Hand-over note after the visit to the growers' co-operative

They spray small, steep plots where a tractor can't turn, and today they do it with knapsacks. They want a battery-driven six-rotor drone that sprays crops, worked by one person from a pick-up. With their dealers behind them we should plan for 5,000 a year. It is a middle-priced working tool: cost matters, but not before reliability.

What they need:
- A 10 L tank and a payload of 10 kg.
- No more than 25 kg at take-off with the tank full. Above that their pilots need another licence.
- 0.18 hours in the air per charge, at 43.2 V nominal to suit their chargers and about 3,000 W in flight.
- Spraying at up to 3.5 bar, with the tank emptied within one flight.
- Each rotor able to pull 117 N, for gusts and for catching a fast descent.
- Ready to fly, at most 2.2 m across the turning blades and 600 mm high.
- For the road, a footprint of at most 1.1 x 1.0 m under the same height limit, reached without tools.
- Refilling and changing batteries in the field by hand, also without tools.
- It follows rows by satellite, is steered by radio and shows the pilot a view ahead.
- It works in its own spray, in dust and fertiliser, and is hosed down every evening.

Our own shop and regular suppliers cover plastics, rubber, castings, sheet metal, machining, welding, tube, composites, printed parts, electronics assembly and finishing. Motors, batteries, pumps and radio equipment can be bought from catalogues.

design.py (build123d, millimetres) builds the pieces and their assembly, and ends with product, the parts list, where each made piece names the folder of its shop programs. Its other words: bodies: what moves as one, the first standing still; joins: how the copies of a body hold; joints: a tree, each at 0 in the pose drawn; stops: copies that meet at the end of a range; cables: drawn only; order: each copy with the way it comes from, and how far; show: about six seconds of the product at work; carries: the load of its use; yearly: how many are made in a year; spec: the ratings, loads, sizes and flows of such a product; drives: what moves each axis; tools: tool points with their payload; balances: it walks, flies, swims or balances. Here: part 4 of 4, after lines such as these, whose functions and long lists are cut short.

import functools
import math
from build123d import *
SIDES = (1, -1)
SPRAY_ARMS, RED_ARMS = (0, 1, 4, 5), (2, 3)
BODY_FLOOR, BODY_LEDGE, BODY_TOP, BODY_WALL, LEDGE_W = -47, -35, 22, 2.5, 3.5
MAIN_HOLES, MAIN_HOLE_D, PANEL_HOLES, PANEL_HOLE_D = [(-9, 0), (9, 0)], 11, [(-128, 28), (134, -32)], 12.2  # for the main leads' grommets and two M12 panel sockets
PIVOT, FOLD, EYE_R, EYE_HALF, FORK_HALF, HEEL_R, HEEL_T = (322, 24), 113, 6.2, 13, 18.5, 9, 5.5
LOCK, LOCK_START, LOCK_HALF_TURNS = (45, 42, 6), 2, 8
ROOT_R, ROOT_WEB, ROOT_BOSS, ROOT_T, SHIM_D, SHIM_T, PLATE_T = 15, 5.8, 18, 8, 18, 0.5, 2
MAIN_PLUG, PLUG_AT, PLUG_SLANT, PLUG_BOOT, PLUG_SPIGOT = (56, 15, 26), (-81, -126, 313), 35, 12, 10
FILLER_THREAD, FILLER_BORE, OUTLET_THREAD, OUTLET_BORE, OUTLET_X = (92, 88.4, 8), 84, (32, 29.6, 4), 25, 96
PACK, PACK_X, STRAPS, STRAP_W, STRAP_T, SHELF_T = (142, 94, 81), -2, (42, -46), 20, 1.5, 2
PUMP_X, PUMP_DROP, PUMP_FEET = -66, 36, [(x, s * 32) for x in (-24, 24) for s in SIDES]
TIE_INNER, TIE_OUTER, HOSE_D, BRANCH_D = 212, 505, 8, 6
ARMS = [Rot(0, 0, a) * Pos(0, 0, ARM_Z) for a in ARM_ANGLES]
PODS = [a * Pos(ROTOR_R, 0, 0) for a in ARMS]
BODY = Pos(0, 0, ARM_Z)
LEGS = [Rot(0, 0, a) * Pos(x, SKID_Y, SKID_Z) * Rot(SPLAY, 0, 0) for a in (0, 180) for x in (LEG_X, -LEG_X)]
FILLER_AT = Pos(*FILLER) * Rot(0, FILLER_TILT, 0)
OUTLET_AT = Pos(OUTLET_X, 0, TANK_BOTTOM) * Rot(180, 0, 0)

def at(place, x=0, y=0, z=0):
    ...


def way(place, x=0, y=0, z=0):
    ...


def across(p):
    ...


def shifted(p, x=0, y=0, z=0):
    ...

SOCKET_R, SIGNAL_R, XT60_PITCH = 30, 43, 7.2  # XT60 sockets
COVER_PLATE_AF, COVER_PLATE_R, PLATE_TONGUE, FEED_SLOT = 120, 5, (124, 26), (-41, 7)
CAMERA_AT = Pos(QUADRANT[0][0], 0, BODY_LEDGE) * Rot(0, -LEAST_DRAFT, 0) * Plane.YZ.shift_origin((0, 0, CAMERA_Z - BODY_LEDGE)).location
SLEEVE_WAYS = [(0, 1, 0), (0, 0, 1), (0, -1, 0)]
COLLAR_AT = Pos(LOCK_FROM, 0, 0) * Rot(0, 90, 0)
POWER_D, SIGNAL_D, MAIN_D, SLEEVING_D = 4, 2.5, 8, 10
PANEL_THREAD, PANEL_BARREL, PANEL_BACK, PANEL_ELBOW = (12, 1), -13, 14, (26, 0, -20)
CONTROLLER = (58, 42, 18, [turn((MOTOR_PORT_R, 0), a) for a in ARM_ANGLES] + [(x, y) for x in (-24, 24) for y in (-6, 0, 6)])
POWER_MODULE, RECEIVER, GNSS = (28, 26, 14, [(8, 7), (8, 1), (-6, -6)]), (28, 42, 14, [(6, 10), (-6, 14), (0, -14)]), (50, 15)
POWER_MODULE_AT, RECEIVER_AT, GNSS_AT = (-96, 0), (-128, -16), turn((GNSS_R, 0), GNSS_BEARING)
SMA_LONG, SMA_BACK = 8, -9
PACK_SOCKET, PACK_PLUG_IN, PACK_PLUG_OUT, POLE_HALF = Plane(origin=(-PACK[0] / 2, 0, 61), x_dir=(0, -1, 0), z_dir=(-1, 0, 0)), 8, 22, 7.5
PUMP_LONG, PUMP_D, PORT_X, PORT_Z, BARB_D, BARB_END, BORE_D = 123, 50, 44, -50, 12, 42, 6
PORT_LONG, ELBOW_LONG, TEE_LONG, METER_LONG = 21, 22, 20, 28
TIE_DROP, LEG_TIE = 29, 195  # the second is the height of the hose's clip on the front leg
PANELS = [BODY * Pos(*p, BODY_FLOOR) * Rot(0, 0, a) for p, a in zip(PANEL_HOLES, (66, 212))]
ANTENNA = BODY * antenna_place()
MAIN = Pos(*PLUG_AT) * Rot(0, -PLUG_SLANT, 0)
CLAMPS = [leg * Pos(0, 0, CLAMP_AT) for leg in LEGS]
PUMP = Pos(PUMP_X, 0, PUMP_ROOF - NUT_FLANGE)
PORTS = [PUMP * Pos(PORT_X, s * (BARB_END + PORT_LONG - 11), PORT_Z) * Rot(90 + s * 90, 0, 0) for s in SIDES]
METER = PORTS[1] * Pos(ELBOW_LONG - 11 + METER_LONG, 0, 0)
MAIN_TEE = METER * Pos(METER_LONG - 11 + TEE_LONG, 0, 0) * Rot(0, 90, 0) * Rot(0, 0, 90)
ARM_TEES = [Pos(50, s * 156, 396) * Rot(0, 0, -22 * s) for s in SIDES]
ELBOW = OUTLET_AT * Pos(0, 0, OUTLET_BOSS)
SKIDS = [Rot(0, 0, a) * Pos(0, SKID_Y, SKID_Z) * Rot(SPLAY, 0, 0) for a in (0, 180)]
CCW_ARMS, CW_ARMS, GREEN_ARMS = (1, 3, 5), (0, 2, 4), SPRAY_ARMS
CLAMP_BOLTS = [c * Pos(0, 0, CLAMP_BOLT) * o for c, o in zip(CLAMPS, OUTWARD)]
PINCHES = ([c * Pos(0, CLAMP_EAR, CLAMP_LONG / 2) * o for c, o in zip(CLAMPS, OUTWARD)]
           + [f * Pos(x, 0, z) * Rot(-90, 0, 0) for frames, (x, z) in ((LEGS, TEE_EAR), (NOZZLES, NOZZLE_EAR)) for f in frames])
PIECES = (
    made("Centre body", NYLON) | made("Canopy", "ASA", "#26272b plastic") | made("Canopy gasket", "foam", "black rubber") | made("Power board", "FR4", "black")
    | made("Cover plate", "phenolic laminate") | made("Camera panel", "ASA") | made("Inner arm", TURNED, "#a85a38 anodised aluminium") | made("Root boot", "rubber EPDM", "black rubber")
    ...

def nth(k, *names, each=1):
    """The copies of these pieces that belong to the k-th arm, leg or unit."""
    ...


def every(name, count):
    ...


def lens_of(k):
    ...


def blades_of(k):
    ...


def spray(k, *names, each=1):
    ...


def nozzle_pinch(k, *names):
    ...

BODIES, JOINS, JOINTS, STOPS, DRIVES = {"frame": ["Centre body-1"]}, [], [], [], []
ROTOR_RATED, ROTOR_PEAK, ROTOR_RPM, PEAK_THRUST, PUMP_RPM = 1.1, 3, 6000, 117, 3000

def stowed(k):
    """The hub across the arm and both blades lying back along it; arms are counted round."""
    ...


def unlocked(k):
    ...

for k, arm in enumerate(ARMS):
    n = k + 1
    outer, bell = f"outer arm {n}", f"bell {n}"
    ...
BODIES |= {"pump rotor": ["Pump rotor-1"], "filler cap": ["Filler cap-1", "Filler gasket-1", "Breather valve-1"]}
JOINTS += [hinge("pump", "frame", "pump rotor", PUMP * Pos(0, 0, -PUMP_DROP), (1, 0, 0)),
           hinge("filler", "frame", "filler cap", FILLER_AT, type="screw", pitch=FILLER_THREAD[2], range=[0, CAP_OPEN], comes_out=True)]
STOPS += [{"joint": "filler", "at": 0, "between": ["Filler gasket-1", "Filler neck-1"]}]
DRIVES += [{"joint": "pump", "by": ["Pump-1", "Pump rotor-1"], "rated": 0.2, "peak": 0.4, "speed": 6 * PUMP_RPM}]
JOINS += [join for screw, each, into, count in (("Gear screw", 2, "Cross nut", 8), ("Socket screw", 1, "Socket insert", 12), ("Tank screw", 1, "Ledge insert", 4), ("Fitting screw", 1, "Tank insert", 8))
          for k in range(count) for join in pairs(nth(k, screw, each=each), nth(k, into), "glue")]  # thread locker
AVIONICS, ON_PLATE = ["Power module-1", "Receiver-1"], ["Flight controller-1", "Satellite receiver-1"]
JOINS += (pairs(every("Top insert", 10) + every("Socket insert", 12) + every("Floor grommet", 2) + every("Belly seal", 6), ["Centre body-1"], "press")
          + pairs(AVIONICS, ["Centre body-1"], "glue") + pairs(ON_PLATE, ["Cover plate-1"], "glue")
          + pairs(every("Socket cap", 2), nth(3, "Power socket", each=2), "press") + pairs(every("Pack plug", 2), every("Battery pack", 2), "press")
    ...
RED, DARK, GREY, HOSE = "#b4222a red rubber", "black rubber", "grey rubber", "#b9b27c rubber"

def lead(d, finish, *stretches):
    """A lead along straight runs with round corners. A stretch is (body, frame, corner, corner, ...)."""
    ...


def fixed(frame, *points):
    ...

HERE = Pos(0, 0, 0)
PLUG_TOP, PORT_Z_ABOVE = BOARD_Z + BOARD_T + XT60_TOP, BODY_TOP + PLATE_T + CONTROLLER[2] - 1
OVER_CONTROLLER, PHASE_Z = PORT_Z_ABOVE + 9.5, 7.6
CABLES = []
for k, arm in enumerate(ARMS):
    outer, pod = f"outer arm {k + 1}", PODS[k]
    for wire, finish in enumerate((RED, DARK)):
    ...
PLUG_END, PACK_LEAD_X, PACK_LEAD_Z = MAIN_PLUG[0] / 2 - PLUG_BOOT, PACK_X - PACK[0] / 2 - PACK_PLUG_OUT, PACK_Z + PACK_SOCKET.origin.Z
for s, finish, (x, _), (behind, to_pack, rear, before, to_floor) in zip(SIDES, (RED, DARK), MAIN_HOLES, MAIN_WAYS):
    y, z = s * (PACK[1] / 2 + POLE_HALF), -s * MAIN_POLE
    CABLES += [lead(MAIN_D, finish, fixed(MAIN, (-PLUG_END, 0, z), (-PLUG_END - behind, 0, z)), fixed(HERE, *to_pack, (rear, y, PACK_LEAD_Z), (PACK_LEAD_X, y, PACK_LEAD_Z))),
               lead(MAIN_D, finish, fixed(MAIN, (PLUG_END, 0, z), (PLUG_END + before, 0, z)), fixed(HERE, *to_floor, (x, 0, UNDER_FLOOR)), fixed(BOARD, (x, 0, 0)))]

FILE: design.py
SERIES_LINK = [(x, PACK[1] / 2 - POLE_HALF, z) for x, z in ((PACK_LEAD_X, PACK_LEAD_Z), (-108, PACK_LEAD_Z), (-184, 249))]
CABLES += [lead(MAIN_D, DARK, fixed(HERE, *SERIES_LINK, *[across(p) for p in SERIES_LINK[::-1]]))]


def socket_of(unit, spot, k, rise):
    """The bottom of a module's socket, and a point above it."""
    x, y = spot[0] + unit[3][k][0], spot[1] + unit[3][k][1]
    return [(x, y, BODY_FLOOR + BODY_WALL + unit[2] - 1), (x, y, rise)]


def controller_port(k):
    x, y = CONTROLLER[3][6 + k]
    return [(x, y, OVER_CONTROLLER), (x, y, PORT_Z_ABOVE)]


FEED_HOLE, OVER_RIBS = (FEED_SLOT[0] - 7, 0), BODY_TOP + 10
(PUMP_HOLE, METER_HOLE), SOCKET_BACK, GNSS_LEAD_Z = PANEL_HOLES, BODY_FLOOR + PANEL_BACK, BODY_TOP + PLATE_T + 8
PUMP_WAY = [(-86, 172, 222), (-90, 182, 160), (-112, 110, 128), (-156, 0, 93), (PUMP_X - PUMP_LONG / 2, 0, 93)]
for k, (s, finish) in enumerate(zip(SIDES, (RED, DARK))):
    CABLES += [lead(2.4, finish, fixed(BODY, (-19 + s * XT60_PITCH / 2, 31.5, PLUG_TOP), (-19 + s * XT60_PITCH / 2, 31.5, 14), (FEED_HOLE[0] + 1.3 * s, 3, 14), (FEED_HOLE[0] + 1.3 * s, 3, OVER_RIBS + s),
                                       *socket_of(POWER_MODULE, POWER_MODULE_AT, k, OVER_RIBS + s)[::-1]))]
CABLES += [
    lead(4, DARK, fixed(BODY, (-19, -31.5, PLUG_TOP), (-19, -31.5, 14), (FEED_HOLE[0], -2, 12), (FEED_HOLE[0], -2, OVER_RIBS + 6), (PUMP_HOLE[0] - 1, PUMP_HOLE[1], OVER_RIBS), (PUMP_HOLE[0] - 1, PUMP_HOLE[1], SOCKET_BACK))),
    lead(2, GREY, fixed(BODY, *controller_port(2)[::-1], (PUMP_HOLE[0] + 2.2, PUMP_HOLE[1], OVER_RIBS + 4), (PUMP_HOLE[0] + 2.2, PUMP_HOLE[1], SOCKET_BACK))),
    lead(5, DARK, fixed(PANELS[0], PANEL_ELBOW, shifted(PANEL_ELBOW, 68)), fixed(HERE, *PUMP_WAY)),
    lead(2.4, GREY, fixed(BODY, *socket_of(POWER_MODULE, POWER_MODULE_AT, 2, OVER_RIBS + 8), *controller_port(1))),
    lead(2.4, GREY, fixed(BODY, *socket_of(RECEIVER, RECEIVER_AT, 0, OVER_RIBS - 2), *controller_port(0))),
    lead(2.4, GREY, fixed(BODY, (GNSS_AT[0], GNSS_AT[1] - GNSS[0] / 2, GNSS_LEAD_Z), (GNSS_AT[0], 0, GNSS_LEAD_Z), (GNSS_AT[0], 0, OVER_CONTROLLER), *controller_port(4))),
    lead(2.4, DARK, fixed(BODY, *controller_port(3)[::-1], (76, -34, 42), (*METER_HOLE, OVER_RIBS), (*METER_HOLE, SOCKET_BACK))),
    lead(2.4, DARK, fixed(PANELS[1], PANEL_ELBOW, shifted(PANEL_ELBOW, 86)), fixed(HERE, (38, -150, 350), (28, -162, 254), (39, -168, 205)), fixed(METER, (0, -40, 0), (0, -15, 0))),
    lead(1.8, DARK, fixed(BODY * CAMERA_AT, (0, 0, 3), (0, 0, -12)), fixed(BODY, (157, 20, 25), (110, 36, 27), (0, 52, 30), (-100, 18, 28), *socket_of(RECEIVER, RECEIVER_AT, 1, 27)[::-1])),
    lead(1.8, GREY, fixed(ANTENNA, (0, 0, SMA_BACK), (0, 0, -17), (0, 19, -17)), fixed(BODY, *socket_of(RECEIVER, RECEIVER_AT, 2, 27)[::-1])),
    lead(HOSE_D, HOSE, fixed(ELBOW, (11 - ELBOW_LONG, 0, 11), (-37, 0, 11)), fixed(PORTS[0], (ELBOW_LONG + 20, 0, 0), (ELBOW_LONG - 11, 0, 0))),
    lead(HOSE_D, HOSE, fixed(MAIN_TEE, (11 - TEE_LONG, 0, 0), (-52, 0, 0)), fixed(HERE, (48, -166, 200), (36, -162, 254)), fixed(ARM_TEES[1], (0, 0, -90), (0, 0, 11 - TEE_LONG))),
    lead(HOSE_D, HOSE, fixed(MAIN_TEE, (TEE_LONG - 11, 0, 0), (156, 0, 0)), fixed(LEGS[0], (-TIE_DROP, 0, LEG_TIE - 30), (-TIE_DROP, 0, LEG_TIE + 15)), fixed(HERE, (36, 162, 254)), fixed(ARM_TEES[0], (0, 0, -90), (0, 0, 11 - TEE_LONG)))]


# ---- Order of assembly
UP, DOWN = (0, 0, 1), (0, 0, -1)


def put(names, frame, direction, travel):
    return {"put": names, "from": way(frame, *direction), "travel": travel}


def group(name, first, *steps):
    return {"group": name, "steps": [{"put": first}, *steps]}


def screwed(names, frame, thread, turns, *then):
    return {"put": names, "path": [way(frame, z=turns * thread[2]), *(way(frame, z=far) for far in then)], "lead": thread[2], "at": at(frame)}


def tied(names):
    return [{"put": [name], "in_place": "tied"} for name in names]


def pod_steps(k):
    """The controller comes with its supply and signal leads soldered on. The motor's leads run across the pod, so that their plug is pushed home before the cover is shut."""
    pod, n = PODS[k], k + 1
    bearing = [[f"Bearing {part} ring-{2 * k + i}" for part in ("outer", "inner")] for i in (1, 2)]
    return [group(f"stator {n}", nth(k, "Stator carrier"), put(nth(k, "Stator core", "Stator winding"), pod, UP, 30), put(bearing[0], pod, DOWN, 12),
                  put(nth(k, "Bearing spacer"), pod, UP, 22), put(bearing[1], pod, UP, 15)),
            group(f"bell {n}", nth(k, "Bell cap"), put(nth(k, "Rotor shaft"), pod, UP, 40), put(nth(k, "Rotor yoke"), pod, DOWN, 30), put(nth(k, "Magnet ring"), pod, DOWN, 30)),
            group(f"board {n}", nth(k, "Motor controller"), put(nth(k, "Phase socket"), pod, UP, 10)),
            group(f"cover {n}", nth(k, "Pod cover"), put(nth(k, "Thermal pad"), pod, UP, 15), put([f"@board {n}"], pod, UP, 15), put(nth(k, "Controller screw", each=2), pod, UP, 18),
                  put(nth(k, "Phase plug"), pod, UP, 12)),
            group(f"pod {n}", nth(k, "Pod housing"), put(nth(k, "Phase grommet"), pod, DOWN, 25), put([f"@stator {n}"], pod, UP, 15), put(nth(k, "Carrier screw", each=4), pod, DOWN, 35), put([f"@bell {n}"], pod, UP, 35),
                  put(nth(k, "Shaft washer"), pod, DOWN, 25), put(nth(k, "Shaft screw"), pod, DOWN, 32), put(lens_of(k), pod, DOWN, 15), put([f"@cover {n}"], pod, DOWN, 25),
                  put(nth(k, "Pod screw", each=4), pod, DOWN, 26))]


def arm_steps(k):
    arm, n, out = ARMS[k], k + 1, (1, 0, 0)
    screws = nth(k, "Sleeve screw", each=6)
    return [group(f"arm {n}", nth(k, "Inner hinge"), put(nth(k, "Inner arm"), arm, (-1, 0, 0), 65), *[put(screws[i::3], arm, w, 25) for i, w in enumerate(SLEEVE_WAYS)],
                  put(nth(k, "Root boot"), arm, (-1, 0, 0), 140), put(nth(k, "Transport clip"), arm, (0, -1, 0), 20), put(nth(k, "Clip bolt"), arm, UP, 50), put(nth(k, "Clip nut"), arm, DOWN, 15),
                  put(nth(k, "Outer hinge"), arm, out, 55), put(nth(k, "Pivot bolt"), arm, UP, 52), put(nth(k, "Pivot nut"), arm, DOWN, 15), put(nth(k, "Outer arm"), arm, out, 75),
                  put(nth(k, "Friction ring"), arm, out, 290), screwed(nth(k, "Lock collar"), arm * COLLAR_AT, LOCK, 6, 304), put(nth(k, "Lead grommet"), arm, out, 15),
                  put([f"@pod {n}"], arm, out, 55), put(nth(k, "Tube screw"), arm, UP, 14),
                  put(nth(k, "Clamp cap"), arm, DOWN, 22), put(nth(k, "Clamp screw", each=4), arm, UP, 30)),
            put([f"@arm {n}"], arm, out, 130), put(nth(k, "Arm screw", each=3), arm, UP, 16), put(nth(k, "Belly seal"), arm, DOWN, 12)]


def pinch_steps(k):
    return [put(nth(k, "Pinch screw"), PINCHES[k], UP, 24), put(nth(k, "Pinch nut"), PINCHES[k], DOWN, 12)]


def leg_steps(k):
    """The leg is pushed up through its clamp, which is already screwed to the tank."""
    return [put([f"@leg {k + 1}"], LEGS[k], DOWN, 185), put(nth(k, "Clamp bolt"), CLAMP_BOLTS[k], UP, 40), put(nth(k, "Clamp nut"), CLAMP_BOLTS[k], DOWN, 12), *pinch_steps(k)]


def gear_steps(side):
    skid, legs = SKIDS[side], (2 * side, 2 * side + 1)
    screws = nth(side, "Gear screw", each=8)
    steps = [put(nth(side, "Cross nut", each=4)[::2], skid, (0, 1, 0), 24)] + [put(nth(k, name), skid, (s, 0, 0), travel) for name, travel in (("Skid tee", 215), ("Skid plug", 20)) for k, s in zip(legs, SIDES)]
    return [group(f"skid {side + 1}", nth(side, "Skid"), *steps), put([f"@skid {side + 1}"], skid, DOWN, 40), *[put(screws[i::2], skid, (0, s, 0), 20) for i, s in enumerate(SIDES)],
            *[step for k in legs for step in pinch_steps(len(CLAMPS) + k)]]


def propeller_steps(k):
    shims = nth(k, "Blade shim", each=4)
    return [put(names, HERE, UP, 24) for names in (nth(k, "Hub"), nth(k, "Hub screw", each=2), nth(k, "Blade bush", each=2), nth(k, "Wave washer", each=2), shims[::2], blades_of(k), shims[1::2], nth(k, "Hub plate"), nth(k, "Blade bolt", each=2))]


def rod_steps(k):
    return [put(spray(k, "Rod holder"), HERE, DOWN, 10), put(spray(k, "Holder plate"), HERE, DOWN, 58), put(spray(k, "Holder screw", each=2), HERE, DOWN, 60), put(spray(k, "Drop rod"), HERE, DOWN, 35),
            put(spray(k, "Nozzle body", "Nozzle cap", "Nozzle tip"), HERE, DOWN, 25), put(nozzle_pinch(k, "Pinch screw"), HERE, (0, 1, 0), 24),
            put(nozzle_pinch(k, "Pinch nut"), HERE, (0, -1, 0), 14), put(spray(k, "Hose reducer"), HERE, DOWN, 20), *tied(spray(k, "Inner hose clip", "Outer hose clip"))]


ORDER = [
    {"put": ["Centre body-1"]}, put(every("Top insert", 10), HERE, UP, 15), put(every("Socket insert", 12), HERE, DOWN, 15), put(every("Floor grommet", 2), HERE, DOWN, 10), put(["Canopy gasket-1"], HERE, UP, 70),
    put(["Floor socket-1", "Meter socket-1"], HERE, UP, 90), put(every("Floor socket nut", 2), HERE, DOWN, 16), put(every("Leg socket", 4), HERE, DOWN, 10), put(every("Socket screw", 12), HERE, DOWN, 45),
    group("power board", ["Power board-1"], put(every("Rotor fuse", 6), HERE, UP, 10), put(every("Power socket", 10), HERE, UP, 10), put(every("Socket cap", 2), HERE, UP, 10)), put(["@power board"], HERE, UP, 70), put(every("Board screw", 4), HERE, UP, 75),
    *[step for k in range(6) for step in pod_steps(k) + arm_steps(k)], put(every("Power plug", 8), HERE, UP, 60),
    group("filler cap", ["Filler cap-1"], put(["Filler gasket-1", "Breather valve-1"], FILLER_AT, DOWN, 32)),
    group("outlet cap", ["Outlet cap-1"], put(["Elbow seal-1"], OUTLET_AT, UP, 5), put(["Outlet elbow-1"], OUTLET_AT, UP, 18),
          put(["Elbow nut-1"], OUTLET_AT, DOWN, 18), put(["Outlet gasket-1"], OUTLET_AT, DOWN, 18)),
    *[group(f"leg {k + 1}", nth(k, "Leg"), put(nth(k, "Cross nut", each=2)[1:], leg, (0, 1, 0), 24)) for k, leg in enumerate(LEGS)],
    group("tank", ["Tank-1"], put(every("Ledge insert", 4) + nth(0, "Tank insert", each=4), HERE, UP, 70), put(nth(1, "Tank insert", each=4), HERE, DOWN, 55),
          put(["Filler neck-1"], FILLER_AT, UP, 15), put(["Outlet neck-1"], OUTLET_AT, UP, 10),
          put(["Filler sieve-1"], FILLER_AT, UP, 75), screwed(["@filler cap"], FILLER_AT, FILLER_THREAD, 3, 8), put(["Outlet strainer-1"], OUTLET_AT, UP, 20), screwed(["@outlet cap"], OUTLET_AT, OUTLET_THREAD, 3, 8),
          put(["Battery plate-1"], HERE, UP, 85), put(nth(0, "Fitting screw", each=4), HERE, UP, 90), put(["Pump-1", "Pump rotor-1"], HERE, DOWN, 90), put(nth(1, "Fitting screw", each=4), HERE, DOWN, 90),
          *[put(nth(k, "Pump elbow"), port, (0, -1, 0), 20) for k, port in enumerate(PORTS)], put(["Flow meter-1"], METER, (1, 0, 0), 14), put(["Hose tee-1"], METER, (1, 0, 0), 14),
          put(every("Tank clamp", 4), HERE, UP, 70), put(every("Tank screw", 4), HERE, UP, 60), *leg_steps(2), *leg_steps(3)),
    put(["@tank"], LEGS[2], DOWN, 60), *leg_steps(0), *leg_steps(1), *gear_steps(0), *gear_steps(1),
    put(["Floor plug-1", "Meter plug-1"], HERE, DOWN, 14), put(["Hose tee-2"], HERE, (0, 1, 0), 30), put(["Hose tee-3"], HERE, (0, -1, 0), 30), *tied(["Leg hose clip-1"]),
    *[step for k in SPRAY_ARMS for step in rod_steps(k)], put(AVIONICS, HERE, UP, 80),
    group("camera", ["Camera panel-1"], put(["Camera-1"], CAMERA_AT, DOWN, 25)), put(["@camera"], CAMERA_AT, UP, 15), put(every("Panel screw", 2), CAMERA_AT, UP, 30), put(every("Panel nut", 2), CAMERA_AT, DOWN, 8),
    put(["Cover plate-1"], HERE, UP, 15), put(every("Cover screw", 4), HERE, UP, 15), put(ON_PLATE, HERE, UP, 15),
    group("canopy", ["Canopy-1"], put(["Antenna socket-1"], ANTENNA, DOWN, 14), put(["Antenna nut-1"], ANTENNA, UP, 12)), put(["@canopy"], HERE, UP, 90), put(every("Canopy screw", 6), HERE, UP, 50),
    put(["Antenna-1"], ANTENNA, UP, 20), *[step for k in range(6) for step in propeller_steps(k)],
    *[{"put": [pack], "path": [(0, 0, 46), (-260, 0, 0)]} for pack in every("Battery pack", 2)], *tied(["Long strap-1", "Short strap-1"]),
    put(every("Pack plug", 2), HERE, (-1, 0, 0), 14), put(["Main socket-1"], HERE, (-1, 0, 0), 60), *tied(["Plug tie-1"]), put(["Main plug-1"], MAIN, (-1, 0, 0), PLUG_SPIGOT + 2),
    put(["Lead tag-1"], HERE, (0, -1, 0), 20)]

SPUN = {f"rotor {k + 1}": stowed(k)[f"rotor {k + 1}"] + (1800 if k in CCW_ARMS else -2160) for k in range(6)}
PACKED = {name: value for k in range(6) for name, value in (stowed(k) | unlocked(k)).items() if name not in SPUN}
FOLDED = {f"fold {k + 1}": FOLD for k in range(6)}
SHOW = [{"light": True, "seconds": 0.3}, {"move": SPUN | {"pump": 2880}, "seconds": 3, "steady": True}, {"move": PACKED, "seconds": 0.8}, {"move": FOLDED, "seconds": 1.2},
        {"move": dict.fromkeys(FOLDED, 0), "seconds": 1}, {"move": dict.fromkeys(PACKED, 0), "seconds": 0.7}]

LIQUID_AT, TANK_PEAK_LOAD = (42, 0, 199), 430  # the full tank's centroid; its weight with packs and pump at full thrust, in N
product = {
    "name": "Six-rotor crop sprayer, 10 L", "yearly": 5000, "pieces": PIECES, "bodies": BODIES, "joins": JOINS, "joints": JOINTS, "stops": STOPS, "drives": DRIVES, "balances": True,
    "tools": [{"on": "Tank-1", "at": LIQUID_AT, "payload_kg": 10}], "carries": [{"on": ["Tank-1"], "newtons": 100}],
    # Battery rail: two 6S packs in series, 43.2 V (50.4 V full, 36 V empty), each with its fuse link and its own plug; 70 A in a hover and 310 A for seconds with all rotors at their peak,
    #   on 6 AWG leads through the anti-spark plug, whose pulling is the stop, to the power board. Both boards are lacquered.
    # Rotors 1 to 6: a three-phase controller in each pod (80 A bridge, limited to the 57 A of 3 N m), fed with 52 A at most by a 12 AWG pair from an XT60 socket, behind a 60 A fuse, through the arm. Its grey lead
    #   brings the throttle and reports the current, by which the flight controller limits the sum and corrects the compass. Three phase leads with a keyed plug reach the winding.
    #   No brakes and no encoders: the rotor's angle is worked out from the phase currents and voltages. The lamp is on the controller's board.
    # Pump: its own driver, 4.2 A at most from an XT60 socket behind a 7 A fuse; with the grey throttle lead this goes to a sealed socket in the floor, into which the pump's lead is plugged.
    #   The flow meter's lead goes to the flight controller through a second sealed socket of another coding.
    # 5 V rail: the power module (5 A, fed from an XT60 socket behind a 2 A fuse) supplies the flight controller, and through it the satellite receiver, the radio receiver and its camera.
    "cables": CABLES, "order": ORDER, "show": SHOW,
    "spec": {"grams": 15300, "size": [None, None, 536], "volts": 43.2, "watts": 3000, "run_hours": 0.18,
             "loads": [{"on": "Hub-1", "newtons": PEAK_THRUST, "way": UP}, {"on": "Tank-1", "newtons": TANK_PEAK_LOAD, "way": DOWN}, {"in": "Pump-1", "bar": 3.5}],
             "flows": [{"of": "water", "bar": 0, "in": at(OUTLET_AT, z=-1), "out": at(PUMP, PORT_X, 20, PORT_Z), "bore": 4}]
             + [{"of": "water", "bar": 3.5, "in": at(PUMP, PORT_X, -20, PORT_Z), "out": at(PODS[k], z=-247), "bore": 1} for k in SPRAY_ARMS]}}
